We build 3U rack storage enclosures whose controller is cooled by forced air. We need a replaceable module of three fans that service staff can swap while the host runs on its other controller.

1. Volume: 20,000 modules a year.
2. Cooling: carry off 450 W at 40 °C ambient with an air rise of 20 K at most, with any one fan stopped. The enclosure resists 18 l/s with 250 Pa. Air enters at the front and leaves at the rear.
3. Duty: day and night, 0 to 40 °C. The host sets the speed and reads each fan's speed.
4. Disks stand close by. At full speed, pass on less than half of each fan's shaking.
5. Room when locked: 80 mm high, 75 mm deep, 225 mm between the bay's walls, open above. Mass up to 700 g.
6. Bay, with the module home (x from the middle, seen from the inlet; y back from the inlet face; z up from the underside): rails 211 mm apart, up to z 30, starting at y 13, 15 mm wide on the left and 16.5 mm on the right. A 3 mm lock stud on each wall at y 15.5, z 49.5, tips 212 mm apart.
7. Host socket: points up at x 96.7, y 18.5; body 9.3 x 23.6 mm, floating. It takes a card edge 1.6 mm thick and 20.1 mm wide, with 2 x 7 contacts at 2.54 mm that meet over the last 5 mm and need 25 N. Four contacts carry 12 V and four ground, 3 A each.
8. Swapping: from above, with one hand and no tools; it enters one way only. Up to 30 N to lock and 20 N to release. Room for fingers 20 mm thick.
9. The grip takes 100 N at its middle when locked, when lifting, and against the ends of any travel.
10. A 12 mm finger must not reach the blades from front or rear.
11. Plastic parts over 2 g meet UL 94 V-0.

The designer's answer:

**Air with one fan dead**

At 40 °C, 450 W and 20 K need 450 / (1.13 x 1006 x 0.020) = 19.8 l/s from two fans, or 22.7 l/s with those fans' own heat. The rails leave 211 mm. Three 70 mm fans fill 210 mm of that and leave nothing for walls or a circuit board. Three 60 mm fans at 62 mm pitch leave a bay at the right end for the board. I take the 38 mm deep size with a motor of 12 V and 2.8 A at 16,000 rpm, rated 23 l/s free and 950 Pa shut off. On a straight fan line, two of them settle at about 24 l/s against this enclosure. The 450 W warm that by 16 to 17 K, and the fans' own 67 W bring the rise to about 19 K.

That only holds if the dead fan is shut. Its duct is open between a 33 mm hub and a 56.8 mm bore, 16.8 cm². At 250 Pa about 21 l/s would run back through it, which is nearly everything the other two deliver. So each outlet gets flaps that the air lifts and that fall shut by themselves. One flap per outlet would swing out 58 mm, far past the 75 mm depth. Three would fit, but the bars they hang from would stand 16.5 mm apart and let a finger in. Four flaps at 14.5 mm pitch with 2.8 mm bars leave 11.7 mm, and open they reach only 62 mm from the inlet face. A flap weighs about 1.2 g over 766 mm², so roughly 15 Pa lifts it.

Air must not go round the fans either. A foam ring on the cover is squeezed from 3 to 2 mm against each outlet face. At the inlet a 2 mm collar stops 0.5 mm short of the fan, so the fan can still move.

**Keeping the disks quiet**

Screwing the fans to the carrier would pass on all their shaking. Each fan instead floats between eight EPDM dampers, four on each face, snapped into its corner holes and set on pegs. A damper's working tube is 3.7 mm outside and 2.5 mm inside, and is squeezed by 0.5 mm out of 2.2. Eight tubes of 5.8 mm² and 2.2 mm length at about 1.1 MPa give 23 N/mm. With a fan of about 105 g that rings near 75 Hz along the axis, while the fan turns at 267 Hz, so about a twelfth of the axial shaking gets through. Rocking is stiffer, at an estimated 143 Hz, and there 1 / ((267 / 143)² - 1) = 0.4 gets through. Tubes of 4.1 mm outside, with 8.3 mm², would bring rocking to 170 Hz and let about two thirds through.

**Into the bay and out again**

A fixed grip with a latch would need 25 N to push in and 25 N plus 6 N of weight to pull out, and the module would come free with a jerk. A fixed grip on top with 20 mm of finger room would also exceed the 80 mm height. I use a folding handle whose arms carry curved slots for the bay's studs. It stands upright while the module is lowered, then swings down 90 degrees behind the outlet. The slot draws the module about 7 mm, enough for the 5 mm of contact travel. The bar moves about 76 mm meanwhile, so 25 N at the socket is about 3 N at the hand before friction. With friction I estimate 7 to 15 N.

The bar lies 68 mm from the inlet face, 5.8 mm behind the open flaps. That leaves 21 mm to the cover beside the outlets, where the thumb goes; 3 mm further forward, the 18 mm left would be too little for a finger. In front of the outlets the shut flaps stand 3.1 mm proud of the cover, and their heels and lugs 3.8 mm, which leaves only 17.2 mm. The handle is one piece of 4 mm S355 sheet. Lifting with 100 N at mid-span, over the 215 mm between the arms, gives 2,690 N mm if the arms hold the bar's ends rigid and 5,380 N mm if they let them turn. Over 21.3 mm³ that is 126 to 253 MPa against a yield of 355 MPa. In 3 mm sheet, with 12 mm³, it would be 224 to 448 MPa, which is too much to rely on. In 2 mm sheet even the lower figure would be 504 MPa.

Each arm turns on a shouldered M3 screw in a steel insert moulded into the end wall. Horns and heels on the arms land on the heads of the guide ribs at both ends of travel. At 100 N the worst stop force is 50 x 48 / 11.5 = 209 N a side. Pivots, ribs and stops all belong to the front shell, so the force that draws the module home crosses no fan, and only the share that the board's rear corner takes crosses the seam.

A stainless leaf on the cover holds the handle shut. Its barb enters a window in a tongue of the bar. A 100 N tug has a lever of 3.6 mm on a barb 6 mm wide and 0.6 mm thick, which gives 1,000 MPa. That is about the yield point of full-hard 301, and it bends the leaf away from the handle, so friction must help to keep the barb in. The tug also passes through the cover's snaps. A thumb pad above the barb, between bar and cover, releases the handle.

The channels between the guide ribs are 15.5 mm wide on the left and 17 mm on the right. Turned round, the module meets the 16.5 mm rail with its 15.5 mm channel and cannot enter. A funnelled port in the underside centres the floating socket with 0.2 mm a side, and the board floats 0.25 mm in its guides. Four 12 V contacts carry 8.4 A, or 2.1 A each.

**Inside one fan**

Complete fans of this size are on sale. I buy the wound motor, magnet ring and bearings, and mould frame and impeller to suit this carrier. The standard flange stays, with 4.5 mm holes on a 50 mm square. Running day and night calls for ball bearings, two 693s in a turned brass tube. A spring of 0.5 mm wire, shortened by 1.5 mm, preloads them with about 5.6 N. The rotor is a drawn steel yoke with the impeller moulded over it and a brass bush staked in, pressed on a hardened shaft. Blade tips clear the duct by about 0.6 to 0.7 mm.

**Making and building it**

At 20,000 modules, 60,000 fans and 240,000 flaps a year, moulding suits the plastic parts. Shell, cover and flaps are PC-ABS V0. Frame and impeller are PBT-GF30 V0, stiffer for thin blades and duct. Moulding asks for draft on the deep walls, slides for windows and ribs, and blades that do not hide each other along the axis. Catch and yoke are pressed. The handle is laser cut and then bent, since its 3.4 mm slots are narrower than the 4 mm sheet is thick, which is hard on a punch. Insert, tube and bush are turned, and the pivot screw is cold headed. Wave washers, clips, tapping screws and lead connectors are bought.

Each fan is built aside: tube and frame, motor, bearings, spring, balanced rotor, clip, film seal, dampers. The board slides into the shell, the fans go on their pegs, and their leads are tucked underneath and plugged in. The cover, with foam and flaps fitted, snaps on at eight windows. Catch, handle, washers, pivot screws and label follow.

**Against the brief**

1. Volume: the processes suit it; not costed.
2. Cooling: to be tested. On paper 24 l/s and 19 K, but a real fan curve sags in the middle, the flaps leak a little, and 22.7 l/s are needed. The curve of this impeller must be measured near 400 Pa, and blades or motor changed if it falls short.
3. Duty: speed control and three speed signals are provided. Bearing life is to be tested, as is running at 0 °C, where the dampers stiffen, and at 40 °C.
4. Shaking: not shown. On paper 0.4 gets through in rocking and about a twelfth along the axis, but that leaves out the foam ring, and dampers a sixth stiffer than reckoned would bring rocking to half. The stiffness of foam and dampers must be measured at 267 Hz, then the shaking; if half gets through, the tubes must be thinner or the foam softer. At reduced speed the fans can also sit on a resonance, near 4,500 or 8,600 rpm for example, so the host should avoid those speeds.
5. Room: met, at 70 mm high of 80, 72 mm deep of 75 (73 mm during the swing) and 222.8 mm over the screw heads of 225. Mass: met, at about 610 g of 700.
6. Rails and studs: met, with 0.25 mm a side in the channels and 3.4 mm slots on the 3 mm studs.
7. Socket: met for position, with a card edge of 1.6 x 20.1 mm at x 96.7, y 18.5, and for current, at 2.1 A of 3 A a contact.
8. Swapping: no tools and one way in: met. Finger room: met under the raised bar, at 30 mm, and between the shut bar and the cover, at 21 mm, where the thumb reaches the catch from above; missed between the shut bar and the flaps' heels and lugs, at 17.2 mm, where the fingers reach under the bar to raise it. Bar and catch must move back by another 2.9 mm, which leaves 20.1 mm and makes the locked module 74.9 mm deep, and 75.9 mm during the swing, for which the bay must have room. With 0.1 mm to spare either way, the tolerances must be worked out first. The stops then take 50 x 50.9 / 11.5 = 221 N a side. Use with one hand, locking force, and release at an estimated 8 to 13 N are to be tested. Dry, rough studs could bring locking close to 25 N.
9. Grip: missed on paper when locked, as the barb is at its limit at 100 N. When lifting, the bar stays below its yield point, at 5,380 / 21.3 = 253 MPa at worst. The catch needs a stronger hook that a tug draws into the tongue, and its release force must be worked out. Handle and catch are then to be tested at 100 N, with the plastic stops, which by then take 221 N a side, the catch's bosses and the cover's snaps.
10. Fingers: met, since no gap beside the blades exceeds 11.7 mm, against a finger of 12 mm. A disc closes the middle of each inlet grille, where an open eye of 28 mm would let a finger touch the turning hub. It costs little air, as the hub lies right behind it.
11. Flammability: open. The grades are V-0, but their UL listings must show it for the thinnest walls, about 0.9 mm; otherwise grade or wall must change.

The folded bar also covers a little of the outlet, which is what a handle within the depth limit takes; the air test must include it. Nothing here seals against liquid.

The model that follows still has the weak catch and the bar too near the flaps. Both hold up its release.

design.py (build123d, millimetres) builds the pieces and their assembly, and ends with product, the parts list, where each made piece names the folder of its shop programs. Its other words: bodies: what moves as one, the first standing still; joins: how the copies of a body hold; joints: a tree, each at 0 in the pose drawn; after: joints that move first; holds_by: the pair that keeps a setting, or hand, or load; flexible: thin and springy; stops: copies that meet at the end of a range; springs: their two ends; cables: drawn only; order: each copy with the way it comes from, and how far; show: about six seconds of the product at work; set: formed after fitting; part_of: the larger machine; limbs: a latch, tab or flap that bends as part of its piece; yearly: how many are made in a year; spec: the ratings, loads, sizes and flows of such a product; tools: tool points with their payload. Part 1 of 2:

FILE: design.py
"""Triple fan cooling module: three 60 mm fans in a snapped carrier, with backflow flaps, a locking handle and a blind-mate card edge."""
from math import asin, atan2, copysign, cos, degrees, hypot, radians, sin, tan

from build123d import *


# Carrier: x along the row of fans, y back from the inlet face, z up
LENGTH, HEIGHT, DEPTH, CORNER, EDGE = 210, 70, 47, 2, 0.5
WALL, SIDE, DRAFT = 2, 2.7, 0.6
SLOPE = tan(radians(DRAFT))
SEAM, SEAM_BREAK, SNAP_X, SNAP_Y, WINDOW_W, WINDOW_L = 34, 0.3, (-85, -35, 26, 78), 37.5, 8.5, 4
LAP, SKIRT, LAP_PLAY, BARB = 7, 1.2, 0.2, 0.8
BACKER_X, BACKER, BACKER_L = (-58, 4, 66), 2, 7  # posts behind the lip keep its barbs in their windows and the leads out of the seam
FAN_COUNT, FAN_PITCH, FIRST_FAN, AXIS_Z = 3, 62, -71.5, HEIGHT / 2
FAN_X = [FIRST_FAN + k * FAN_PITCH for k in range(FAN_COUNT)]
OPENING, EYE, SPOKES, SPOKE_W, GRILLE_T = 58, 28, 6, 3, 3
COLLAR_T, COLLAR_H, LAND_H, FOAM_W, FOAM_T = 1.2, 2, 0.5, 3, 3  # on the cover's land the foam is squeezed by a third
PEG_D, PEG_FOOT, PEG_TIP, PEG_H = 2.5, 1, 1.8, 4.5  # only the foot touches the damper
LABEL_AT, LABEL_L, LABEL_W, LABEL_R, FILM, RECESS = (-45, 21), 100, 19, 1, 0.25, 0.3
MARK_AT, MARK = (90, 24), 15
DIMPLE_X, DIMPLE_Z, DIMPLE_D, DIMPLE_H = 101.5, 50, 3.2, 0.6
RIB_TOP, RIB_FOOT, RIB_T, RIB_H, RIB_FLARE = 37.5, 12, 2.5, 3, 2.5
RIB_Y = {-1: (11.5, 29.5), 1: (11.5, 31)}  # channels for the bay's rails, 15.5 wide on the left; 17 on the right keys the module
ANVIL_Y, ANVIL_H = (7.5, SEAM - EDGE), 4  # heads of the ribs, which stop the handle

# Outlets: the air lifts the flaps that hang from the guard's bars; behind a stopped fan they fall shut
FLAPS, FLAP_PITCH, FLAP_H, FLAP_T, FLAP_SWING, FLAP_PLAY = 4, 14.5, 13.2, 1.1, 90, 0.25
ROD_D, PIN_L, HEEL_W, HEEL_L, NOTCH_H = 2, 1.8, 1.5, 1.8, 1.1
GUARD_W, SEAT_Y, HINGE_DROP, TROUGH_D = 2.8, DEPTH + 2, 0.4, 2.4
LUG_H, LUG_L, LUG_HOLE, LUG_MOUTH = 4, 3.8, 2.2, 1.8  # the pins snap in
HINGE_Z = [AXIS_Z + (k + 1 - FLAPS / 2) * FLAP_PITCH - HINGE_DROP for k in range(FLAPS)]

# Handle: (u, v) are measured back and up from the pivot
PIVOT_Y, PIVOT_Z, SWING = 22, 54, 90
SHEET, BEND_R, ARM_TOP, ARM_FOOT, HEEL_U = 4, 6, 15.5, RIB_TOP - PIVOT_Z, 14  # the arms lie on the ends, not in them
STUD, STUD_SLOT = (-6.5, -4.5), 3.4  # the bay's 3 mm lock stud, with the module home, and its slot
CAM_AT, CAM_OVER = (-4, 3.5), 4  # centre of the slot, which draws the module in and lifts it out by 7 mm
HOOK_U, HOOK_V, HOOK_R, HORN_V, TIP_R = -17.5, 4, 18.5, 9.2, 1.5  # the slot's mouth lies between hook and horn
BAR_Y, BAR_Z = 68, (56.5, 64.5)  # swings 16 mm clear of the cover, and stands 30 mm above it
TONGUE_X, TONGUE_Z, KEEPER_W, KEEPER_Z, KEEPER_R = (83, 99), 43, 8, (47.4, 55), 1.2
HEAD_D, HEAD_H, HEAD_R = 7, 1.2, 0.4  # wide enough to lap the arm round a 5 mm journal
WASHER_OD, WASHER_ID, WASHER_T, ARM_GAP = 10, 5.3, 0.3, 0.7  # light wave washers keep the handle where it is let go
JOURNAL_D, JOURNAL_L, PIVOT_HOLE, SOCKET, SOCKET_H = 5, SHEET + ARM_GAP, 5.2, 2.5, 2
THREAD_D, THREAD_PITCH, THREAD_L, RELIEF_D, RELIEF_L = 3, 0.5, 3.5, 2.3, 0.6  # M3 with a dry locking patch
INSERT_D, INSERT_L, INSERT_OUT, WAIST_D, WAIST_W, PAD_W = 12, 3.5, 0.5, 9, 1.3, 17  # knurled
PIVOT_X = LENGTH / 2 + INSERT_OUT

# Catch
CATCH_X, LEAF_Y, LEAF_W, LEAF_T, LEAF_R, LEAF_Z = sum(TONGUE_X) / 2, BAR_Y - 2, 14, 0.6, 2, (2.5, 59.5)
TAB_W, TAB_L, TAB_Z, TAB_R, TAB_ANGLE, TAB_GAP = 6, 8.5, 57, 4 * LEAF_T, 25, 1  # the barb
THUMB_L, THUMB_W, THUMB_R, THUMB_ANGLE = 8.5, 9, 3, 55  # faces up, between cover and bar, and passes beside the flaps' lugs
BOSS_Z, BOSS_D, BOSS_CORE, PILOT, LEAF_HOLE, PRESS = (6.5, 16), 5, 2.6, 1.8, 2.3, 5.3
SCREW_L, RAMP_W, RAMP_L = 8, 1.5, 25  # the ramp keeps a finger from overbending the leaf
LEAF_ROOT = BOSS_Z[1] + BOSS_D / 2

# Junction board: (a, b) are measured forward from its middle and up from its lower edge
BOARD_X, BOARD_T, BOARD_R, BOARD_PLAY = 97.5, 1.6, 1.5, 0.25
GUIDE_T, GUIDE_H, GUIDE_L, GUIDE_LEAD, SHELF_L = 1.5, 3, 26, 0.9, 4
BOARD_Z = SIDE + BOARD_PLAY
BOARD_W, BOARD_H = DEPTH - 2 * WALL - 2 * BOARD_PLAY, HEIGHT - 2 * BOARD_Z
CARD_A, CARD_W, CARD_L, CARD_R, FINGERS, FINGER_PITCH = 5, 20.1, 7, 1, 7, 2.54  # card edge, 2 x 7 contacts at 2.54 mm, which meet over the last 5 mm
BEVEL, BEVEL_ANGLE = 1.1, 20
PORT, FUNNEL = (9.7, 24), 1.2  # centres the host's floating socket, 9.3 x 23.6; the board floats by the rest
HEADER_A, HEADER_B, HEADER_PITCH, HEADER_PEG, HEADER_PEG_D = -3.9, (56, 44, 32), 3, 4.6, 3  # mouths to the rear
HEADER, HOUSING = (9.9, 10.2, 7.4), (7.7, 6.9, 7.4)  # 2 x 2 contacts at 3.0 mm
VOLTS, FAN_AMPS = 12, 2.8
LEADS = [("black", 1.5), ("red", 1.5), ("yellow", 1), ("blue", 1)]  # ground and 12 V in AWG 20, speed, PWM

# Fan: z along its axis, from the outlet face to the inlet face
FAN, FAN_T, HOLE_PITCH, FAN_HOLE = 60, 38, 50, 4.5  # standard 60 mm fan
FAN_GAP = (DEPTH - 2 * WALL - FAN_T) / 2
FLANGE_T, FLANGE_R, DUCT_OD, DUCT_ID = 3, 4, 59.6, 56.8
BASE_H, BASE_WALL, SEAT_D, SEAT_H, WELL_D = 12.5, 1.5, 16, 9, 13
STRUT_W, STRUT_H, CHANNEL_W, CHANNEL_H, SEAL_D = 7.6, 3, 5.4, 1.7, 26
VANES, VANE_SPAN, VANE_Z = 9, -14, (1.5, 9.5)
VANE_CUTS = [(15, 0, 2, 2.6), (30, 0, 1.6, 2)]  # radius, sweep, thickness at the edges and at the crown
HUB_D, HUB_Z, HUB_WALL, HUB_R, HUB_EYE, HUB_SLOPE = 33, (13.5, 35), 1.5, 6.5, 12.5, tan(radians(1))
PIT_CIRCLE, PIT_D, PIT_H, PITS = 17.5, 2.6, 0.4, 3
KEY_D, KEY_HEAD = 2.2, 3.2
BLADES, TIP_D, BLADE_SPAN, BLADE_Z, CAMBER = 7, 56, 46, (16, 29.5), 0.1
BLADE_CUTS = [(14.5, 0, 1.5, 2.4), (28.5, 6, 1, 1.5)]  # as for the vanes
ROTOR_ANGLES = (25, 105, 100)
YOKE_D, YOKE_Z, YOKE_T, YOKE_R = HUB_D - 2 * HUB_WALL, (HUB_Z[0], HUB_Z[1] - HUB_WALL), 1.2, HUB_R - HUB_WALL
DISC_D, DISC_T = 10.5, 1.2
NECK_D, BEAD_D, BEAD_H, BUSH_D, BUSH_Z, BUSH_BORE = 7, 8, 0.6, 6, 29, 2.97
SHAFT_D, SHAFT_Z, BREAK = 2.99, (1.2, YOKE_Z[1] + DISC_T), 0.2
GROOVE_D, GROOVE_W, CLIP_D, CLIP_T = 2.3, 0.65, 6, 0.6  # DIN 6799
BEARING_ID, BEARING_OD, BEARING_W, BEARING_Z = 3, 8, 4, (3, 20.5)  # 693
TUBE_Z, TUBE_FOOT, TUBE_D, TUBE_BORE, LOCK_Z, LOCK_W, LOCK_H = (3, 25), 11, 10, 6.8, 7.2, 0.9, 0.4  # the foot is knurled
SPRING_OD, SPRING_WIRE, SPRING_FREE = 4.3, 0.5, 6
SPRING_Z = BEARING_Z[1] + BEARING_W
STACK_Z, STACK_H, STATOR_D, TEETH, TOOTH_W, SHOE_T = 15.5, 9, 23.3, 4, 4.8, 1.3
CORE_D = 15  # the ring that joins the teeth carries half a tooth's flux
COIL_T, COIL_L, DRIVER_Z, DRIVER_D = 2, 1.8, 10, 28.5
MAGNET_Z, MAGNET_T, MAGNET_H, GLUE = 14.5, 1.6, 11, 0.1
DAMPER_D, DAMPER_RIM, DAMPER_TUBE, DAMPER_SQUEEZE = 6.5, 0.8, 3.7, 0.5  # 30 Shore A: a fan rings at 143 Hz at most and runs at 267
SLEEVE_L, SLEEVE_BEAD, BEAD_L = 2.8, 5.4, 2

BASE = (Align.CENTER, Align.CENTER, Align.MIN)


def across(y):
    """The plane at depth y, as seen from the inlet, with its origin at the height of the fans' axes."""
    return Plane((0, y, AXIS_Z), (1, 0, 0), (0, -1, 0))


def rounded(corners):
    """A face from corners (x, y, radius)."""
    with BuildSketch() as face:
        Polygon(*[c[:2] for c in corners], align=None)
        for x, y, radius in corners:
            if radius:
                fillet(face.vertices().sort_by_distance((x, y, 0))[0], radius)
    return face.sketch


def turned(*profile):
    """A solid of revolution about z from points (radius, z)."""
    with BuildPart() as body:
        with BuildSketch(Plane.XZ):
            Polygon(*profile, align=None)
        revolve(axis=Axis.Z)
    return body.part


def ring(outer, inner, low, high):
    return turned((inner / 2, low), (outer / 2, low), (outer / 2, high), (inner / 2, high))


def room(floor):
    """The drafted inside of shell or cover, from its floor to past its rim."""
    with BuildPart() as inside:
        with BuildSketch(floor):
            RectangleRounded(LENGTH - 2 * SIDE, HEIGHT - 2 * SIDE, 2 * EDGE)
        extrude(amount=DEPTH, taper=-DRAFT)
        fillet(inside.faces().sort_by(Axis(floor.origin, floor.z_dir))[0].edges(), EDGE)
    return inside.part


def post(width, height, length):
    """A drafted rib along z with a lead-in at its end."""
    with BuildPart() as rib:
        with BuildSketch():
            Rectangle(width, height)
        extrude(amount=length, taper=DRAFT)
        chamfer(rib.edges().group_by(Axis.Z)[-1], EDGE)
    return rib.part


GUIDE_X = [BOARD_X - BOARD_T / 2 + way * (BOARD_T / 2 + BOARD_PLAY + GUIDE_T / 2) for way in (-1, 1)]


def fittings(floor):
    """What stands on the floor of both halves: fan pegs, and the board's guide and shelf."""
    with BuildPart() as parts:
        with BuildSketch(floor):
            with Locations(*[(x, 0) for x in GUIDE_X]):
                Rectangle(GUIDE_T, HEIGHT - 2 * WALL)
        extrude(amount=GUIDE_H)
        chamfer(parts.edges().filter_by(Axis.Z).group_by(Axis(floor.origin, floor.z_dir))[-1].sort_by(Axis.X)[1:3], GUIDE_LEAD)
        with Locations(floor), Locations((sum(GUIDE_X) / 2, floor.y_dir.Z * (SIDE + CARD_L - GUIDE_T / 2 - AXIS_Z))):
            add(post(GUIDE_X[1] - GUIDE_X[0], GUIDE_T, SHELF_L))
        peg = turned((0, 0), (PEG_D / 2 + SLOPE * PEG_FOOT, 0), (PEG_D / 2, PEG_FOOT), (PEG_TIP / 2, PEG_FOOT + EDGE),
                     (PEG_TIP / 2 - SLOPE * PEG_H, PEG_H - EDGE), (PEG_TIP / 4, PEG_H), (0, PEG_H))
        with Locations(floor), Locations(*[(x, 0) for x in FAN_X]), GridLocations(HOLE_PITCH, HOLE_PITCH, 2, 2):
            add(peg)
    return parts.part


SHELL_FLOOR = Plane((0, WALL, AXIS_Z), (1, 0, 0), (0, 1, 0))
COVER_FLOOR = across(DEPTH - WALL)
LAND = COVER_FLOOR.offset(LAND_H)
TOP = Plane.XY.offset(HEIGHT)
PIVOTS = [Location((way * PIVOT_X, PIVOT_Y, PIVOT_Z), (0, way * 90, 0)) for way in (-1, 1)]


def make_front_shell():
    with BuildSketch() as grille:
        Circle(EYE / 2 + SPOKE_W)  # a disc closes the eye, in front of the turning hub
        with PolarLocations(EYE / 2, SPOKES):
            Rectangle(SPOKE_W, ((OPENING / 2 + COLLAR_T) ** 2 - (EYE / 2) ** 2) ** 0.5, align=Align.MIN)
        Circle(OPENING / 2 + COLLAR_T / 2, mode=Mode.INTERSECT)
    with BuildPart() as barb:
        with BuildSketch(Plane.YZ):
            Polygon((SNAP_Y + LAP_PLAY, 0), (SEAM + LAP, 0), (SNAP_Y + 1, BARB), (SNAP_Y + LAP_PLAY, BARB), align=None)
        extrude(amount=WINDOW_W / 2 - EDGE, both=True)
    with BuildPart() as shell:
        with BuildSketch(across(0)):
            RectangleRounded(LENGTH, HEIGHT, CORNER)
        extrude(amount=-SEAM)
        fillet(shell.edges().group_by(Axis.Y)[0], EDGE)
        chamfer(shell.edges().group_by(Axis.Y)[-1], SEAM_BREAK)
        step = SKIRT + LAP_PLAY
        with BuildSketch(across(SEAM)):  # lip under the cover's skirt
            RectangleRounded(LENGTH - 2 * step, HEIGHT - 2 * step, CORNER - EDGE)
        extrude(amount=-LAP)
        add(room(SHELL_FLOOR), mode=Mode.SUBTRACT)
        with Locations(*[Location((x, 0, z), (0, turn, 0)) for x in SNAP_X for z, turn in ((HEIGHT - step, 0), (step, 180))]):
            add(barb.part)
        # Grilles
        with BuildSketch(across(0)):
            with Locations(*[(x, 0) for x in FAN_X]):
                Circle(OPENING / 2)
        extrude(amount=-WALL, mode=Mode.SUBTRACT)
        with BuildSketch(SHELL_FLOOR), Locations(*[(x, 0) for x in FAN_X]):  # air collars, tied by ribs to top and underside
            Circle(OPENING / 2 + COLLAR_T)
            Rectangle(COLLAR_T, HEIGHT - 2 * WALL)
            Circle(OPENING / 2, mode=Mode.SUBTRACT)
        extrude(amount=COLLAR_H)
        add(fittings(SHELL_FLOOR))
        with BuildSketch(across(0)):
            with Locations(*[(x, 0) for x in FAN_X]):
                add(grille.sketch)
        extrude(amount=-GRILLE_T)
        with Locations(across(0)), Locations((0, DIMPLE_Z - AXIS_Z)), GridLocations(2 * DIMPLE_X, 0, 2, 1):
            Hole(DIMPLE_D / 2, DIMPLE_H)
        with BuildSketch(across(WALL)):  # the board's guide runs on under the top
            with Locations(*[(x, AXIS_Z - SIDE - EDGE) for x in GUIDE_X]):
                Rectangle(GUIDE_T, GUIDE_H + EDGE)
        extrude(amount=GUIDE_L, dir=(0, 1, 0), taper=DRAFT)
        # Ends: guide ribs, flared at the foot and headed by anvils; pads round the pivots' inserts
        for way, channel in RIB_Y.items():
            with BuildSketch(Plane.YZ.offset(way * LENGTH / 2)):
                for y, anvil, out in zip(channel, ANVIL_Y, (-1, 1)):
                    inner, outer, flare = y - out * RIB_T / 2, y + out * RIB_T / 2, out * RIB_FLARE / 2
                    Polygon(*[(inner, RIB_FOOT + RIB_FLARE), (inner + flare, RIB_FOOT), (outer + flare, RIB_FOOT), (outer, RIB_FOOT + RIB_FLARE),
                              (outer, RIB_TOP - ANVIL_H), (anvil, RIB_TOP - ANVIL_H), (anvil, RIB_TOP), (inner, RIB_TOP)][::out], align=None)
            extrude(amount=RIB_H, dir=(way, 0, 0))
        pad = INSERT_L - INSERT_OUT + (PIVOT_Y - WALL) * SLOPE - SKIRT
        with BuildSketch(across(WALL)):
            with Locations((0, PIVOT_Z - AXIS_Z)), GridLocations(LENGTH - 2 * SKIRT - pad, 0, 2, 1):
                Rectangle(pad, PAD_W)
        extrude(amount=PIVOT_Y + PAD_W / 2 - WALL, dir=(0, 1, 0), taper=DRAFT)
        with Locations(*PIVOTS):
            add(make_insert(bore=0), mode=Mode.SUBTRACT)
        # Top: recesses for the label and for the air flow arrow
        with BuildSketch(TOP):
            with Locations(LABEL_AT):
                RectangleRounded(LABEL_L + EDGE, LABEL_W + EDGE, LABEL_R)
            with Locations(MARK_AT):
                Rectangle(MARK, MARK)
                Triangle(a=MARK - 4, b=MARK - 4, c=MARK - 4, align=Align.CENTER, mode=Mode.SUBTRACT)
        extrude(amount=-RECESS, mode=Mode.SUBTRACT)
        # Underside: the funnelled port for the host's socket
        with BuildSketch(), Locations((BOARD_X - BOARD_T / 2, DEPTH / 2 - CARD_A)):
            port = Rectangle(*PORT)
        extrude(amount=SIDE, mode=Mode.SUBTRACT)
        chamfer(shell.faces().sort_by(Axis.Z)[0].inner_wires().sort_by_distance(port.center())[0].edges(), FUNNEL)
    return shell.part


def make_rear_cover():
    span, seat = OPENING + 2 * FLAP_PLAY, SEAT_Y - DEPTH
    with BuildPart() as outlet:  # seat and finger guard, with a trough and two lugs for each flap
        add(ring(OPENING + 2 * COLLAR_T, OPENING, -seat, 0))
        with BuildSketch(Plane.XY.offset(WALL)), GridLocations(0, FLAP_PITCH, 1, FLAPS + 1):
            Rectangle(span, GUARD_W)
        extrude(amount=-WALL - seat)
        rows = [(0, z - AXIS_Z) for z in HINGE_Z]
        with BuildSketch(), Locations(*rows), GridLocations(FAN_PITCH, 0, 2, 1):
            Rectangle(FAN_PITCH - span, LUG_H)
        extrude(amount=-LUG_L, taper=DRAFT)
        with Locations(*rows), Locations((0, 0, -seat)):
            Cylinder(TROUGH_D / 2, span, rotation=(0, 90, 0), mode=Mode.SUBTRACT)
            Cylinder(LUG_HOLE / 2, LENGTH, rotation=(0, 90, 0), mode=Mode.SUBTRACT)
            Box(LENGTH, LUG_MOUTH, LUG_L, align=(Align.CENTER, Align.CENTER, Align.MAX), mode=Mode.SUBTRACT)
    with BuildPart() as mount:  # for the catch
        with BuildSketch(across(LEAF_Y)):
            with Locations((CATCH_X, BOSS_Z[0] - AXIS_Z)):
                Rectangle(RAMP_W, LEAF_ROOT + RAMP_L - BOSS_Z[0], align=(Align.CENTER, Align.MIN))
        extrude(amount=LEAF_Y - DEPTH, taper=-DRAFT)
        split(bisect_by=Plane((0, LEAF_Y, LEAF_ROOT), z_dir=(0, -1, -tan(radians(PRESS)))))
        bosses = [across(LEAF_Y) * Pos(CATCH_X, z - AXIS_Z) for z in BOSS_Z]
        with Locations(*bosses):
            Cone(BOSS_D / 2, BOSS_D / 2 + SLOPE * (LEAF_Y - DEPTH), LEAF_Y - DEPTH, align=BASE)
    with BuildPart() as cover:
        with BuildSketch(), Locations((0, SEAM)):  # the ends are drafted
            Trapezoid(LENGTH, DEPTH - SEAM, 90 - DRAFT, align=(Align.CENTER, Align.MIN))
        extrude(amount=HEIGHT)
        fillet(cover.edges().group_by(Axis.Y)[1], CORNER)
        fillet(cover.edges().group_by(Axis.Y)[-1], EDGE)
        add(room(COVER_FLOOR), mode=Mode.SUBTRACT)
        with BuildSketch(across(SNAP_Y + WINDOW_L)):  # rebate for the shell's lip
            RectangleRounded(LENGTH - 2 * SKIRT, HEIGHT - 2 * SKIRT, CORNER - EDGE)
        extrude(amount=WINDOW_L + SNAP_Y - SEAM, taper=-DRAFT, mode=Mode.SUBTRACT)
        with Locations(*[(x, SNAP_Y + WINDOW_L / 2, z) for x in SNAP_X for z in (0, HEIGHT)]):
            Box(WINDOW_W, WINDOW_L, 2 * WALL, mode=Mode.SUBTRACT)
        with BuildSketch(COVER_FLOOR), Locations(*[(x, 0) for x in FAN_X]):  # a flat land under the whole of the foam
            Circle(OPENING / 2 + FOAM_W + EDGE)
        extrude(amount=LAND_H)
        with Locations(LAND), Locations(*[(x, 0) for x in FAN_X]):
            Cylinder(OPENING / 2, 2 * (WALL + LAND_H), mode=Mode.SUBTRACT)
            Cone(OPENING / 2 + FOAM_W + 0.1, OPENING / 2 + FOAM_W + 0.2, FOAM_T, align=BASE, mode=Mode.SUBTRACT)  # room for the foam
        add(fittings(COVER_FLOOR))
        with Locations(across(DEPTH)), Locations(*[(x, 0) for x in FAN_X]):
            add(outlet.part)
        lip = AXIS_Z - SIDE + (SEAM + LAP - WALL) * SLOPE
        with Locations(COVER_FLOOR), Locations(*[(x, way * (lip - LAP_PLAY - BACKER / 2)) for x in BACKER_X for way in (-1, 1)]):
            add(post(BACKER, BACKER, BACKER_L))
        add(mount.part)
        with Locations(*bosses):
            Cone(PILOT / 2 + SLOPE * SCREW_L / 2, PILOT / 2 - SLOPE * SCREW_L / 2, SCREW_L, align=BASE, mode=Mode.SUBTRACT)
            with Locations((0, 0, SCREW_L)):
                Cone(BOSS_CORE / 2, BOSS_CORE / 2 + SLOPE * DEPTH / 2, DEPTH / 2, align=BASE, mode=Mode.SUBTRACT)
    return cover.part

def make_flap():
    """Hangs shut from its rod, which lies along x. Its heels stop it on the guard; its notches clear the heels of the flap below."""
    with BuildPart() as flap:
        Box(OPENING, FLAP_T, FLAP_H, align=(Align.CENTER, Align.MIN, Align.MAX))
        with BuildSketch(Plane.YZ):
            Circle(ROD_D / 2)
        extrude(amount=OPENING / 2 + PIN_L, both=True)
        with GridLocations(OPENING - HEEL_W, 0, 2, 1):
            Box(HEEL_W, HEEL_L, FLAP_T, align=(Align.CENTER, Align.MIN, Align.MAX))
            with Locations((0, 0, -FLAP_H)):
                Box(HEEL_W + 4 * FLAP_PLAY, 2 * FLAP_T, NOTCH_H, align=BASE, mode=Mode.SUBTRACT)
    return flap.part


def make_air_seal():
    """Free size. It keeps the outlet air from going round the fans, and the leads in their channels."""
    with BuildPart() as seal:
        with BuildSketch() as rings:
            with Locations(*[(x, 0) for x in FAN_X]):
                Circle(OPENING / 2 + FOAM_W)
                Circle(OPENING / 2, mode=Mode.SUBTRACT)
            fillet([corner for corner in rings.vertices() if abs(corner.Y) > 1], FOAM_W)
        extrude(amount=FOAM_T)
    return seal.part


def make_label():
    with BuildPart() as label:
        with BuildSketch():
            RectangleRounded(LABEL_L, LABEL_W, LABEL_R)
        extrude(amount=FILM)
    return label.part

ARM_U, BAR_X = BAR_Y - PIVOT_Y - BEND_R, PIVOT_X + ARM_GAP - BEND_R  # where the bends begin


def arm_shape():
    """The horn lands on the front anvil with the handle raised, the heel on the rear one with it shut."""
    low, high = (z - PIVOT_Z for z in BAR_Z)
    du, dv = STUD[0] - CAM_AT[0], STUD[1] - CAM_AT[1]
    radius, home = hypot(du, dv), degrees(atan2(dv, du)) % 360
    raised = 180 - degrees(asin((-STUD[0] - CAM_AT[1]) / radius))
    with BuildLine():
        cam = CenterArc(CAM_AT, radius, raised - CAM_OVER, home - raised + 2 * CAM_OVER)
    throat = ((cam @ 0).X, (cam @ 0).Y + STUD_SLOT / 2)
    with BuildSketch() as arm:
        add(rounded([(ARM_U, high, 0), (ARM_U - BEND_R, high, 10), (HEEL_U, ARM_TOP, 10), (ARM_FOOT, ARM_TOP, TIP_R), (ARM_FOOT, HORN_V, TIP_R),
                     (*throat, 0), (throat[0], HOOK_V, 0), (HOOK_U, HOOK_V, TIP_R), (HOOK_U, ARM_FOOT, HOOK_R),
                     (HEEL_U, ARM_FOOT, 4), (ARM_U - BEND_R, low, 10), (ARM_U, low, 0)]))
        SlotArc(cam, STUD_SLOT, mode=Mode.SUBTRACT)
        fillet(arm.vertices().sort_by_distance((CAM_AT[0] - radius - STUD_SLOT / 2, HOOK_V))[0], TIP_R)
        Circle(PIVOT_HOLE / 2, mode=Mode.SUBTRACT)
    return arm.sketch


def bar_shape():
    """The crossbar between its bends, as (x, z), with the tongue that the catch's barb enters."""
    (low, high), (left, right) = BAR_Z, TONGUE_X
    with BuildSketch() as bar:
        add(rounded([(-BAR_X, low, 0), (left, low, 4), (left, TONGUE_Z, 3), (right, TONGUE_Z, 3), (right, low, 1),
                     (BAR_X, low, 0), (BAR_X, high, 0), (-BAR_X, high, 0)]))
        with Locations((CATCH_X, sum(KEEPER_Z) / 2)):
            RectangleRounded(KEEPER_W, KEEPER_Z[1] - KEEPER_Z[0], KEEPER_R, mode=Mode.SUBTRACT)
    return bar.sketch


def make_handle():
    with BuildPart() as side:
        with BuildSketch(Plane((PIVOT_X + ARM_GAP, PIVOT_Y, PIVOT_Z), (0, 1, 0), (1, 0, 0))):
            add(arm_shape())
        extrude(amount=SHEET, dir=(1, 0, 0))
        revolve(side.faces().sort_by(Axis.Y)[-1], Axis((BAR_X, BAR_Y - BEND_R, 0), (0, 0, 1)), 90)
    with BuildPart() as handle:
        with BuildSketch(Plane.XZ.offset(-BAR_Y)):
            add(bar_shape())
        extrude(amount=SHEET, dir=(0, 1, 0))
        add([side.part, mirror(side.part, Plane.YZ, mode=Mode.PRIVATE)])
    return handle.part


def make_insert(bore=THREAD_D):
    """A spool: the wall that is moulded into its waist keeps it from tilting."""
    with BuildPart() as insert:
        add(ring(INSERT_D, bore, -INSERT_L, 0))
        add(ring(INSERT_D, WAIST_D, (-INSERT_L - WAIST_W) / 2, (WAIST_W - INSERT_L) / 2), mode=Mode.SUBTRACT)
    return insert.part


def make_wave_washer():
    # 1 high when free, and pressed down to the gap between insert and arm; drawn flat
    return ring(WASHER_OD, WASHER_ID, 0, WASHER_T)


def make_pivot_screw():
    with BuildPart() as screw:
        add(turned((0, -THREAD_L), (THREAD_D / 2, -THREAD_L), (THREAD_D / 2, 0), (JOURNAL_D / 2, 0), (JOURNAL_D / 2, JOURNAL_L),
                   (HEAD_D / 2, JOURNAL_L), (HEAD_D / 2, JOURNAL_L + HEAD_H), (0, JOURNAL_L + HEAD_H)))
        fillet(screw.edges().group_by(Axis.Z)[-1], HEAD_R)
        add(ring(THREAD_D, RELIEF_D, -RELIEF_L, 0), mode=Mode.SUBTRACT)
        with BuildSketch(Plane.XY.offset(JOURNAL_L + HEAD_H)):
            RegularPolygon(SOCKET / 2, 6, major_radius=False)
        extrude(amount=-SOCKET_H, mode=Mode.SUBTRACT)
    return screw.part


def make_catch():
    """Lies flat: x is the height in the module, the barb rises towards the handle and the thumb pad leans away from it."""
    reach = radians(TAB_ANGLE) * (TAB_R + LEAF_T / 2) + TAB_L + TAB_GAP
    with BuildPart() as catch:
        with BuildSketch():
            with Locations((sum(LEAF_Z) / 2, 0)):
                RectangleRounded(LEAF_Z[1] - LEAF_Z[0], LEAF_W, LEAF_R)
            with Locations((TAB_Z - reach / 2, 0)):
                Rectangle(reach, TAB_W + 2 * TAB_GAP, mode=Mode.SUBTRACT)
            with Locations(*[(z, 0) for z in BOSS_Z]):
                Circle(LEAF_HOLE / 2, mode=Mode.SUBTRACT)
        extrude(amount=LEAF_T)
        with BuildSketch(Plane.XZ):
            with BuildLine():
                bend = CenterArc((TAB_Z, LEAF_T + TAB_R), TAB_R + LEAF_T / 2, -90, -TAB_ANGLE)
                PolarLine(bend @ 1, TAB_L, 180 - TAB_ANGLE)
            trace(line_width=LEAF_T)
        extrude(amount=TAB_W / 2, both=True)
        with BuildSketch(Plane.XZ):
            with BuildLine():
                bend = CenterArc((LEAF_Z[1], -THUMB_R), THUMB_R + LEAF_T / 2, 90, -THUMB_ANGLE)
                PolarLine(bend @ 1, THUMB_L, -THUMB_ANGLE)
            trace(line_width=LEAF_T)
        extrude(amount=THUMB_W / 2, both=True)
        corners = catch.edges().filter_by(lambda edge: abs(edge.length - LEAF_T) < 0.01).sort_by(Axis.X)
        fillet(corners[-2:], LEAF_R)
    return catch.part


def board_shape():
    """Its shoulders lie on the carrier's shelves when the card edge is pulled from its socket."""
    side, rear, front = BOARD_W / 2, CARD_A - CARD_W / 2, CARD_A + CARD_W / 2
    return rounded([(-side, BOARD_H, BOARD_R), (-side, CARD_L, BOARD_R), (rear, CARD_L, CARD_R), (rear, 0, CARD_R),
                    (front, 0, CARD_R), (front, CARD_L, CARD_R), (side, CARD_L, BOARD_R), (side, BOARD_H, BOARD_R)])


def make_junction_board():
    with BuildPart() as board:
        with BuildSketch():
            add(board_shape())
            with Locations(*[(HEADER_A + HEADER_PEG, b) for b in HEADER_B]):
                Circle(HEADER_PEG_D / 2, mode=Mode.SUBTRACT)
        extrude(amount=BOARD_T)
        with BuildSketch(Plane.YZ):
            bevel = Polygon((0, 0), (BEVEL, 0), (0, BEVEL * tan(radians(BEVEL_ANGLE))), align=None)
            mirror(bevel, Plane.XZ.offset(-BOARD_T / 2))
        extrude(amount=BOARD_W, both=True, mode=Mode.SUBTRACT)
    return board.part


def make_lead_connector():
    # Header and crimp housing as one block, without peg, tails and latch; the housing is plugged in once its fan is in
    with BuildPart() as connector:
        Box(*HEADER, align=(Align.MIN, Align.CENTER, Align.MIN))
        Box(*HOUSING, align=(Align.MAX, Align.CENTER, Align.MIN))
        with Locations(Location((-HOUSING[0], 0, HOUSING[2] / 2), (0, -90, 0))), GridLocations(HEADER_PITCH, HEADER_PITCH, 2, 2):
            Hole(1, 3)
    return connector.part


def mean_line(radius, sweep, span, heights):
    """Trailing edge, crown and leading edge of a blade, cut square to its radius."""
    tail, nose = (radius * tan(radians(sweep + half)) for half in (-span / 2, span / 2))
    low, high = heights
    return [(tail, low), ((tail + nose) / 2, low + (0.5 + CAMBER) * (high - low)), (nose, high)]


def blade(cuts, span, heights, inner, outer):
    """A cambered blade along +x with blunt edges, trimmed to the ring between two diameters."""
    with BuildPart() as foil:
        for radius, sweep, edge, crown in cuts:
            line = mean_line(radius, sweep, span, heights)
            upper, lower = ([(u, z + way * t / 2) for (u, z), t in zip(line, (edge, crown, edge))] for way in (1, -1))
            with BuildSketch(Plane.YZ.offset(radius)):
                with BuildLine():
                    ThreePointArc(*upper)
                    Line(upper[2], lower[2])
                    ThreePointArc(*lower[::-1])
                    Line(lower[0], upper[0])
                make_face()
        loft(ruled=True)
        add(ring(outer, inner, 0, FAN_T), mode=Mode.INTERSECT)
    return foil.part


def under_blade(cuts, span, heights):
    """All that lies below a blade's mean line, drafted under the leading edge."""
    with BuildPart() as under:
        for radius, sweep, edge, _ in cuts:
            tail, crown, nose = mean_line(radius, sweep, span, heights)
            foot = nose[0] + copysign(2 * HUB_SLOPE * nose[1], span)
            with BuildSketch(Plane.YZ.offset(radius)):
                with BuildLine():
                    ThreePointArc(tail, crown, nose)
                    Polyline(nose, (nose[0], nose[1] - edge / 2), (foot, -1), (tail[0], -1), tail)
                make_face()
        loft(ruled=True)
    return under.part


def make_impeller():
    low, high = HUB_Z
    radius, lean, root = HUB_D / 2, HUB_SLOPE * (high - low), HUB_D - HUB_WALL
    with BuildPart() as vane:
        add(turned((root / 2, low), (radius + 0.1, low), (radius + 0.1 + lean, high), (root / 2, high)))  # under a blade the hub is drafted the other way
        add(under_blade(BLADE_CUTS, BLADE_SPAN, BLADE_Z), mode=Mode.INTERSECT)
        add(blade(BLADE_CUTS, BLADE_SPAN, BLADE_Z, root, TIP_D))
    with BuildPart() as impeller:
        add(turned((HUB_EYE / 2, low), (radius, low), (radius - lean, high), (HUB_EYE / 2, high)))
        fillet(impeller.edges().group_by(Axis.Z)[-1].sort_by(SortBy.RADIUS)[-1], HUB_R)
        with PolarLocations(0, BLADES):
            add(vane.part)
        add(cup(YOKE_D, YOKE_R, *YOKE_Z), mode=Mode.SUBTRACT)
        with Locations((0, 0, YOKE_Z[1] - YOKE_T)), PolarLocations(PIT_CIRCLE / 2, PITS):  # headed keys through the yoke
            Cylinder(KEY_D / 2, YOKE_T, align=BASE)
            Cylinder(KEY_HEAD / 2, YOKE_T, align=(Align.CENTER, Align.CENTER, Align.MAX))
        with Locations((0, 0, high)), PolarLocations(PIT_CIRCLE / 2, PITS):  # pits for the last trim of the balance
            Hole(PIT_D / 2, PIT_H)
    return impeller.part


def cup(diameter, corner, low, high):
    with BuildPart() as body:
        with Locations((0, 0, low)):
            Cylinder(diameter / 2, high - low, align=BASE)
        fillet(body.edges().group_by(Axis.Z)[-1], corner)
    return body.part


def make_yoke():
    low, high = YOKE_Z
    with BuildPart() as yoke:
        add(cup(YOKE_D, YOKE_R, low, high))
        add(cup(YOKE_D - 2 * YOKE_T, YOKE_R - YOKE_T, low, high - YOKE_T), mode=Mode.SUBTRACT)
        Hole(NECK_D / 2)
        with PolarLocations(PIT_CIRCLE / 2, PITS):
            Hole(KEY_D / 2)
    return yoke.part


def make_bush(bead_d=BEAD_D, bead_h=BEAD_H):
    """As staked: the neck's shoulder is spread to a bead under the yoke."""
    top, under = YOKE_Z[1], YOKE_Z[1] - YOKE_T
    with BuildPart() as bush:
        add(ring(BUSH_D, BUSH_BORE, BUSH_Z, under))
        add(ring(bead_d, BUSH_BORE, under - bead_h, under))
        add(ring(NECK_D, BUSH_BORE, under, top))
        add(ring(DISC_D, BUSH_BORE, top, top + DISC_T))
        chamfer(bush.edges().group_by(Axis.Z)[-1], BREAK)
    return bush.part


def make_shaft():
    with BuildPart() as shaft:
        with Locations((0, 0, SHAFT_Z[0])):
            Cylinder(SHAFT_D / 2, SHAFT_Z[1] - SHAFT_Z[0], align=BASE)
        chamfer(shaft.edges().filter_by(GeomType.CIRCLE), BREAK)
        add(ring(CLIP_D, GROOVE_D, BEARING_Z[0] - GROOVE_W, BEARING_Z[0]), mode=Mode.SUBTRACT)
    return shaft.part


def make_bearing_tube():
    low, high = TUBE_Z
    with BuildPart() as tube:
        add(ring(TUBE_FOOT, BEARING_OD, low, STACK_Z))
        add(ring(TUBE_D, BEARING_OD, STACK_Z, high))
        chamfer(tube.edges().group_by(Axis.Z)[0] + tube.edges().group_by(Axis.Z)[-1], BREAK)
        add(ring(BEARING_OD, TUBE_BORE, BEARING_Z[0] + BEARING_W, BEARING_Z[1]))  # shoulders for the outer rings
        add(ring(TUBE_FOOT, TUBE_FOOT - 2 * LOCK_H, LOCK_Z, LOCK_Z + LOCK_W), mode=Mode.SUBTRACT)  # locks it in the frame
    return tube.part


def waist():
    """The room between the fan's flanges, drafted to both sides."""
    thin = FLANGE_T - SLOPE * FAN
    with BuildPart() as gap:
        with BuildSketch(Plane.XZ):
            Polygon((0, FLANGE_T), (FAN, thin), (FAN, FAN_T - thin), (0, FAN_T - FLANGE_T), (-FAN, FAN_T - thin), (-FAN, thin), align=None)
        extrude(amount=FAN, both=True)
    return gap.part


def make_fan_frame():
    with BuildPart() as frame:
        with BuildSketch():
            RectangleRounded(FAN, FAN, FLANGE_R)
            with GridLocations(HOLE_PITCH, HOLE_PITCH, 2, 2):
                Circle(FAN_HOLE / 2, mode=Mode.SUBTRACT)
        extrude(amount=FAN_T)
        add(waist(), mode=Mode.SUBTRACT)
        Cylinder(DUCT_OD / 2, FAN_T, align=BASE)
        Cone(DUCT_ID / 2, DUCT_ID / 2 + SLOPE * FAN_T, FAN_T, align=BASE, mode=Mode.SUBTRACT)
        # Motor base, with the seat of the bearing tube
        outer, inner = HUB_D / 2, HUB_D / 2 - BASE_WALL - SLOPE * BASE_H
        add(turned((WELL_D / 2, 0), (outer, 0), (outer - SLOPE * BASE_H, BASE_H), (inner + SLOPE * BASE_H, BASE_H), (inner, CHANNEL_H),
                   (SEAT_D / 2, CHANNEL_H), (SEAT_D / 2 - SLOPE * SEAT_H, SEAT_H), (TUBE_FOOT / 2, SEAT_H), (TUBE_FOOT / 2, TUBE_Z[0]), (WELL_D / 2, TUBE_Z[0])))
        add(ring(TUBE_FOOT, TUBE_FOOT - 2 * LOCK_H, LOCK_Z, LOCK_Z + LOCK_W))
        # Fixed vanes; in place of the lowest, a strut carries the leads
        with PolarLocations(0, VANES - 1, start_angle=360 / VANES - 90, angular_range=360 - 360 / VANES):
            add(blade(VANE_CUTS, VANE_SPAN, VANE_Z, HUB_D - BASE_WALL, DUCT_ID + BASE_WALL))
        with Locations((0, -inner, 0)):
            Box(STRUT_W, DUCT_OD / 2 - inner - EDGE, STRUT_H, align=(Align.CENTER, Align.MAX, Align.MIN))
        with Locations((0, -SEAT_D / 2 - 2, 0)):
            Box(CHANNEL_W, FAN, CHANNEL_H, align=(Align.CENTER, Align.MAX, Align.MIN), mode=Mode.SUBTRACT)
    return frame.part


def make_hub_seal():
    with BuildPart() as seal:
        Cylinder(SEAL_D / 2, FILM, align=BASE)
    return seal.part


def make_damper():
    """Free size: the bead snaps behind the fan's flange, and the thin tube, squeezed between fan and carrier, is the spring."""
    tip, bead = FAN_GAP + DAMPER_SQUEEZE, -SLEEVE_L - BEAD_L
    return turned((PEG_D / 2, bead), (DAMPER_TUBE / 2, bead), (SLEEVE_BEAD / 2, -SLEEVE_L - EDGE), (SLEEVE_BEAD / 2, -SLEEVE_L), (FAN_HOLE / 2, -SLEEVE_L),
                  (FAN_HOLE / 2, 0), (DAMPER_D / 2, 0), (DAMPER_D / 2, DAMPER_RIM), (DAMPER_TUBE / 2, DAMPER_RIM), (DAMPER_TUBE / 2, tip), (PEG_D / 2, tip))


def make_fan_motor():
    """The wound stator on its driver board."""
    # Core, coils, board and chips as one solid
    with BuildPart() as motor:
        with BuildSketch(Plane.XY.offset(STACK_Z)):
            Circle(STATOR_D / 2)
            Circle(STATOR_D / 2 - SHOE_T, mode=Mode.SUBTRACT)
            with PolarLocations(STATOR_D / 2, TEETH, start_angle=180 / TEETH):
                Rectangle(TOOTH_W, COIL_T, mode=Mode.SUBTRACT)
            with PolarLocations(0, TEETH):
                Rectangle(STATOR_D / 2 - 1, TOOTH_W, align=(Align.MIN, Align.CENTER))
            Circle(CORE_D / 2)
            Circle((TUBE_D + GLUE) / 2, mode=Mode.SUBTRACT)
        extrude(amount=STACK_H)
        with BuildSketch(*[Plane((0, 0, STACK_Z + STACK_H / 2), (0, 0, 1), (cos(a), sin(a), 0)).offset(CORE_D / 2)
                           for a in (radians(360 / TEETH * k) for k in range(TEETH))]):
            RectangleRounded(STACK_H + 2 * COIL_T, TOOTH_W + 2 * COIL_T, COIL_T)
        extrude(amount=COIL_L)
        add(ring(DRIVER_D, TUBE_FOOT + 1, DRIVER_Z, DRIVER_Z + 1))
        with Locations((0, 0, DRIVER_Z)):
            with PolarLocations((CORE_D + COIL_L) / 2, TEETH):  # terminal pins
                Cylinder(0.5, STACK_Z - DRIVER_Z, align=BASE)
            with PolarLocations(STATOR_D / 2 - 1, 2, start_angle=180 / TEETH):  # Hall sensor and driver chip
                Box(3, 4, 2.5, align=BASE)
    return motor.part


def make_magnet_ring():
    """Bonded on a mandrel that centres it on the shaft. Its two ends and the yoke's wall make the two grooves for balancing putty."""
    outer = YOKE_D - 2 * YOKE_T - GLUE
    return ring(outer, outer - 2 * MAGNET_T, MAGNET_Z, MAGNET_Z + MAGNET_H)


def make_outer_ring():
    with BuildPart() as outer:
        add(ring(BEARING_OD, BEARING_OD - 1.4, 0, BEARING_W))
        add(ring(BEARING_OD - 1.4, BEARING_ID + 1.7, 0.3, BEARING_W - 0.3))  # balls and shields as one ring
    return outer.part


def make_inner_ring():
    return ring(BEARING_ID + 1.6, BEARING_ID, 0, BEARING_W)


def make_preload_spring():
    # The room of the coil as fitted
    return ring(SPRING_OD, SPRING_OD - 2 * SPRING_WIRE, 0, BUSH_Z - SPRING_Z)


def make_e_clip():
    with BuildPart() as clip:
        with BuildSketch():
            Circle(CLIP_D / 2)
            Circle(GROOVE_D / 2, mode=Mode.SUBTRACT)
            Rectangle(CLIP_D, 1.94, align=(Align.MIN, Align.CENTER), mode=Mode.SUBTRACT)
        extrude(amount=CLIP_T)
    return clip.part


def make_catch_screw():
    with BuildPart() as screw:
        add(turned((0, -SCREW_L), (0.2, -SCREW_L), (1.1, 1.8 - SCREW_L), (1.1, 0), (2.1, 0), (2.1, 1.1), (1.4, 1.8), (0, 1.8)))
        with Locations((0, 0, 1.8)), PolarLocations(0, 2, angular_range=180):
            Box(2.2, 0.5, 1.9, mode=Mode.SUBTRACT)
    return screw.part


FAN_Y = WALL + FAN_GAP + FAN_T
FANS = [Location((x, FAN_Y, AXIS_Z), (90, 0, 0)) for x in FAN_X]
ROTORS = [fan * Rot(0, 0, angle) for fan, angle in zip(FANS, ROTOR_ANGLES)]
CORNERS = GridLocations(HOLE_PITCH, HOLE_PITCH, 2, 2).locations
FAN_FACES = (Pos(0, 0, FAN_T), Rot(180, 0, 0))
HINGES = [(x, SEAT_Y, z) for x in FAN_X for z in HINGE_Z]
BOARD = Plane((BOARD_X, DEPTH / 2, BOARD_Z), (0, -1, 0), (-1, 0, 0)).location
LEAF = Plane((CATCH_X, LEAF_Y, 0), (0, 0, 1), (0, 1, 0)).location

if __name__ == "__main__":
    frame, tube, seal, damper = make_fan_frame(), make_bearing_tube(), make_hub_seal(), make_damper()
    motor, magnet = make_fan_motor(), make_magnet_ring()
    impeller, yoke, bush, shaft = make_impeller(), make_yoke(), make_bush(), make_shaft()
    outer, inner, spring, clip = make_outer_ring(), make_inner_ring(), make_preload_spring(), make_e_clip()
    insert, washer, pivot, screw = make_insert(), make_wave_washer(), make_pivot_screw(), make_catch_screw()
    flap, connector = make_flap(), make_lead_connector()
    assembly = Compound(children=[
        Location() * make_front_shell(),  # Front shell-1
        Location() * make_rear_cover(),  # Rear cover-1
        LAND.location * make_air_seal(),  # Air seal-1
        *[Pos(hinge) * flap for hinge in HINGES],  # Flap
        Pos(*LABEL_AT, HEIGHT - RECESS) * make_label(),  # Label-1
        Location() * make_handle(),  # Handle-1
        *[place * insert for place in PIVOTS],  # Insert
        *[place * washer for place in PIVOTS],  # Wave washer
        *[place * pivot for place in PIVOTS],  # Pivot screw
        LEAF * make_catch(),  # Catch-1
        *[LEAF * Pos(z, 0, LEAF_T) * screw for z in BOSS_Z],  # Catch screw
        BOARD * make_junction_board(),  # Junction board-1
        *[BOARD * Pos(HEADER_A, b, BOARD_T) * connector for b in HEADER_B],  # Lead connector
        *[fan * frame for fan in FANS],  # Fan frame
        *[fan * tube for fan in FANS],  # Bearing tube
        *[fan * Pos(0, 0, -FILM) * seal for fan in FANS],  # Hub seal
        *[fan * face * corner * damper for fan in FANS for face in FAN_FACES for corner in CORNERS],  # Damper
        *[fan * motor for fan in FANS],  # Fan motor
        *[fan * Pos(0, 0, z) * outer for fan in FANS for z in BEARING_Z],  # Bearing outer ring
        *[fan * Pos(0, 0, z) * inner for fan in FANS for z in BEARING_Z],  # Bearing inner ring
        *[rotor * impeller for rotor in ROTORS],  # Impeller
        *[rotor * yoke for rotor in ROTORS],  # Yoke
        *[rotor * magnet for rotor in ROTORS],  # Magnet ring
        *[rotor * bush for rotor in ROTORS],  # Bush
        *[rotor * shaft for rotor in ROTORS],  # Shaft
        *[fan * Pos(0, 0, SPRING_Z) * spring for fan in FANS],  # Preload spring
        *[fan * Pos(0, 0, BEARING_Z[0] - CLIP_T) * clip for fan in FANS],  # E-clip
    ])

FAN_NUMBERS, FLAP_NUMBERS = range(1, FAN_COUNT + 1), range(1, len(HINGES) + 1)
FRONT, BACK, UP = [0, -1, 0], [0, 1, 0], [0, 0, 1]
BEARING = "ball bearing 693 ZZ, 3 x 8 x 4"


def copies(name, n, each=1):
    """The copies of a piece that belong to fan n."""
    return [f"{name}-{(n - 1) * each + k + 1}" for k in range(each)]


def lead(n, k):
    """Lead k of fan n: from the driver down the strut, along the carrier's floor, up, and from behind into its connector."""
    colour, d = LEADS[k]
    place = sum(size for _, size in LEADS[:k]) + d / 2 - sum(size for _, size in LEADS) / 2
    x, floor, channel = FAN_X[n - 1] + place, (SIDE + AXIS_Z - FAN / 2) / 2, FAN_Y - CHANNEL_H / 2
    y, riser = DEPTH - WALL - BACKER_L - (FAN_COUNT - n + 0.5) * CHANNEL_W + place, FAN_X[-1] + FAN / 2 + 3
    contact = Pos(HEADER_A - HOUSING[0], HEADER_B[n - 1] + (k % 2 - 0.5) * HEADER_PITCH, BOARD_T + HOUSING[2] / 2 + (0.5 - k // 2) * HEADER_PITCH)
    end_x, end_y, z = (BOARD * contact).position
    way = [([x, FAN_Y - DRIVER_Z, AXIS_Z - 12], BACK), ([x, FAN_Y - 3, AXIS_Z - 12], BACK), ([x, channel, AXIS_Z - 14.5], [0, 0, -1]),
           ([x, channel, floor + 1.5], [0, 0, -1]), ([x, channel - 1.5, floor], FRONT), ([x, y + 2, floor], FRONT), ([x + 2, y, floor], [1, 0, 0]),
           ([riser - 2, y, floor], [1, 0, 0]), ([riser, y, floor + 2], UP), ([riser, y, z - 2], UP), ([riser, end_y + 3, z], BACK),
           ([end_x, end_y + 3, z], FRONT), ([end_x, end_y - 3, z], FRONT)]
    return {"d": d, "finish": f"{colour} plastic", "through": [["carrier", at, heading] for at, heading in way]}


def fan_steps(n):
    """Builds fan n aside: frame, motor and bearings, then its rotor."""
    # Frame and impeller are moulded round tube and yoke, not slid on to them
    # Each rotor is balanced to G6.3 in two planes before it goes in; its putty is left off
    (outer_far, outer_near), (inner_far, inner_near) = copies("Bearing outer ring", n, 2), copies("Bearing inner ring", n, 2)
    return {"group": f"fan {n}", "steps": [
        {"put": [f"Bearing tube-{n}"]},
        {"put": [f"Fan frame-{n}"], "from": BACK, "travel": 30},
        {"put": [f"Fan motor-{n}"], "from": FRONT, "travel": 35},
        {"put": [outer_far, inner_far], "from": BACK, "travel": 10},
        {"put": [outer_near, inner_near], "from": FRONT, "travel": 20},
        {"put": [f"Preload spring-{n}"], "from": FRONT, "travel": 15},
        {"group": f"rotor {n}", "steps": [
            {"put": [f"Yoke-{n}"]},
            {"put": [f"Impeller-{n}"], "from": FRONT, "travel": 25},
            {"put": [f"Bush-{n}"], "from": FRONT, "travel": 10},
            {"put": [f"Shaft-{n}"], "from": BACK, "travel": 25},
            {"put": [f"Magnet ring-{n}"], "from": BACK, "travel": 30}]},
        {"put": [f"@rotor {n}"], "from": FRONT, "travel": 40},
        {"put": [f"E-clip-{n}"], "path": [[-3.2, 0, 0], [0, 6, 0]]},
        {"put": [f"Hub seal-{n}"], "from": BACK, "travel": 5},
        {"put": copies("Damper", n, 8)[:4], "from": FRONT, "travel": 5},
        {"put": copies("Damper", n, 8)[4:], "from": BACK, "travel": 5}]}


product = {
    "name": "Triple fan cooling module",
    "yearly": 20000,
    "part_of": "rack storage enclosure",
    "pieces": {
        "Front shell": {"folder": "front_shell", "material": "PC-ABS V0", "finish": "black plastic"},
        "Rear cover": {"folder": "rear_cover", "material": "PC-ABS V0", "finish": "black plastic"},
        "Air seal": {"folder": "air_seal", "material": "foam", "finish": "black foam"},
        "Flap": {"folder": "flap", "material": "PC-ABS V0", "finish": "black plastic"},
        "Label": {"folder": "label", "material": "PET", "finish": "dark grey plastic"},
        "Handle": {"folder": "handle", "material": "structural steel S355", "finish": "nickel"},
        "Insert": {"folder": "insert", "material": "free-cutting steel 11SMnPb30", "finish": "zinc steel"},
        "Pivot screw": {"folder": "pivot_screw", "material": "stainless steel 304", "finish": "stainless steel"},
        "Catch": {"folder": "catch", "material": "stainless spring steel 301", "finish": "stainless steel", "flexible": True},
        "Junction board": {"folder": "junction_board", "material": "FR4", "finish": "green"},
        "Fan frame": {"folder": "fan_frame", "material": "PBT-GF30 V0", "finish": "black plastic"},
        "Bearing tube": {"folder": "bearing_tube", "material": "brass C360", "finish": "brass"},
        "Hub seal": {"folder": "hub_seal", "material": "PET", "finish": "dark grey plastic"},
        "Damper": {"folder": "damper", "material": "rubber EPDM", "finish": "black rubber"},
        "Impeller": {"folder": "impeller", "material": "PBT-GF30 V0", "finish": "black plastic"},
        "Yoke": {"folder": "yoke", "material": "steel DC01", "finish": "zinc steel"},
        "Bush": {"folder": "bush", "material": "brass C260", "finish": "brass", "set": True},
        "Shaft": {"folder": "shaft", "material": "stainless steel 420", "finish": "steel"},
        "Preload spring": {"folder": "preload_spring", "material": "spring steel", "finish": "steel"},
        "Wave washer": {"bought": "single-wave spring washer 5.3 x 10 x 0.3, 1 high, 30 N at 0.7", "material": "stainless spring steel 301",
                        "finish": "stainless steel", "grams": 0.13},
        "Catch screw": {"bought": "TAPPING 2.2x8"},
        "E-clip": {"bought": "DIN6799 2.3"},
        "Lead connector": {"bought": "wire-to-board connector 2 x 2, 3.0 mm pitch, 5 A, right-angle header with crimp housing",
                           "material": "nylon V0, tinned brass", "finish": "black plastic", "grams": 1.5},
        "Fan motor": {"bought": "fan motor with Hall driver and 4 leads, for fan 60 x 38 12 V 33.6 W 16000 rpm 49 CFM 950 Pa",
                      "material": "silicon steel, copper, glass-epoxy", "finish": "copper", "grams": 24},
        "Magnet ring": {"bought": "bonded neodymium magnet ring 27.5 x 24.3 x 11, 4 poles", "material": "bonded neodymium", "finish": "dark grey", "grams": 8.6},
        "Bearing outer ring": {"bought": BEARING, "material": "bearing steel", "finish": "steel", "grams": 0.6},
        "Bearing inner ring": {"bought": BEARING, "material": "bearing steel", "finish": "steel", "grams": 0.25},
    },
    "bodies": {"carrier": ["Front shell-1"], "handle": ["Handle-1"], **{f"flap {n}": [f"Flap-{n}"] for n in FLAP_NUMBERS},
               **{f"rotor {n}": [f"{name}-{n}" for name in ("Impeller", "Yoke", "Magnet ring", "Bush", "Shaft", "Preload spring", "E-clip")]
                  + copies("Bearing inner ring", n, 2) for n in FAN_NUMBERS}},
    "joins": [["Rear cover-1", "Front shell-1", "snap"], ["Label-1", "Front shell-1", "glue"], ["Air seal-1", "Rear cover-1", "glue"],
              *[["Front shell-1", f"Insert-{n}", "overmould"] for n in (1, 2)],
              *[[damper, f"Fan frame-{n}", "snap"] for n in FAN_NUMBERS for damper in copies("Damper", n, 8)],
              *[[f"Lead connector-{n}", "Junction board-1", "solder"] for n in FAN_NUMBERS],
              *[[f"{a}-{n}", f"{b}-{n}", how] for n in FAN_NUMBERS for a, b, how in (
                  ("Fan frame", "Bearing tube", "overmould"), ("Fan motor", "Bearing tube", "glue"), ("Hub seal", "Fan frame", "glue"),
                  ("Impeller", "Yoke", "overmould"), ("Magnet ring", "Yoke", "glue"), ("Bush", "Yoke", "stake"), ("Shaft", "Bush", "press"))]],
    "joints": [{"name": "handle", "type": "hinge", "on": "carrier", "moves": "handle", "at": [0, PIVOT_Y, PIVOT_Z], "axis": [1, 0, 0],
                "range": [0, SWING], "after": {"catch": PRESS}, "holds_by": ["Catch-1", "Handle-1"]},
               *[{"name": f"fan {n}", "type": "hinge", "on": "carrier", "moves": f"rotor {n}", "at": [x, DEPTH / 2, AXIS_Z], "axis": FRONT}
                 for n, x in zip(FAN_NUMBERS, FAN_X)],
               *[{"name": f"flap {n}", "type": "hinge", "on": "carrier", "moves": f"flap {n}", "at": list(hinge), "axis": [1, 0, 0],
                  "range": [0, FLAP_SWING], "holds_by": "load"} for n, hinge in zip(FLAP_NUMBERS, HINGES)]],
    "limbs": [{"name": "catch", "of": "Catch-1", "box": [[LEAF_ROOT, -LEAF_W, -LEAF_W], [HEIGHT, LEAF_W, LEAF_W]],
               "at": [CATCH_X, LEAF_Y, LEAF_ROOT], "axis": [1, 0, 0], "range": [0, PRESS]}],
    "stops": [*[{"joint": "handle", "at": at, "between": ["Handle-1", "Front shell-1"]} for at in (0, SWING)],
              {"joint": "catch", "at": PRESS, "between": ["catch", "Rear cover-1"]},
              *[{"joint": f"flap {n}", "at": at, "between": [f"Flap-{n}", "Rear cover-1"]} for n in FLAP_NUMBERS for at in (0, FLAP_SWING)]],
    "springs": [{"copy": f"Preload spring-{n}", "from": [f"rotor {n}", [x, FAN_Y - SPRING_Z, AXIS_Z]], "to": [f"rotor {n}", [x, FAN_Y - BUSH_Z, AXIS_Z]]}
                for n, x in zip(FAN_NUMBERS, FAN_X)],
    "cables": [lead(n, k) for n in FAN_NUMBERS for k in range(len(LEADS))],
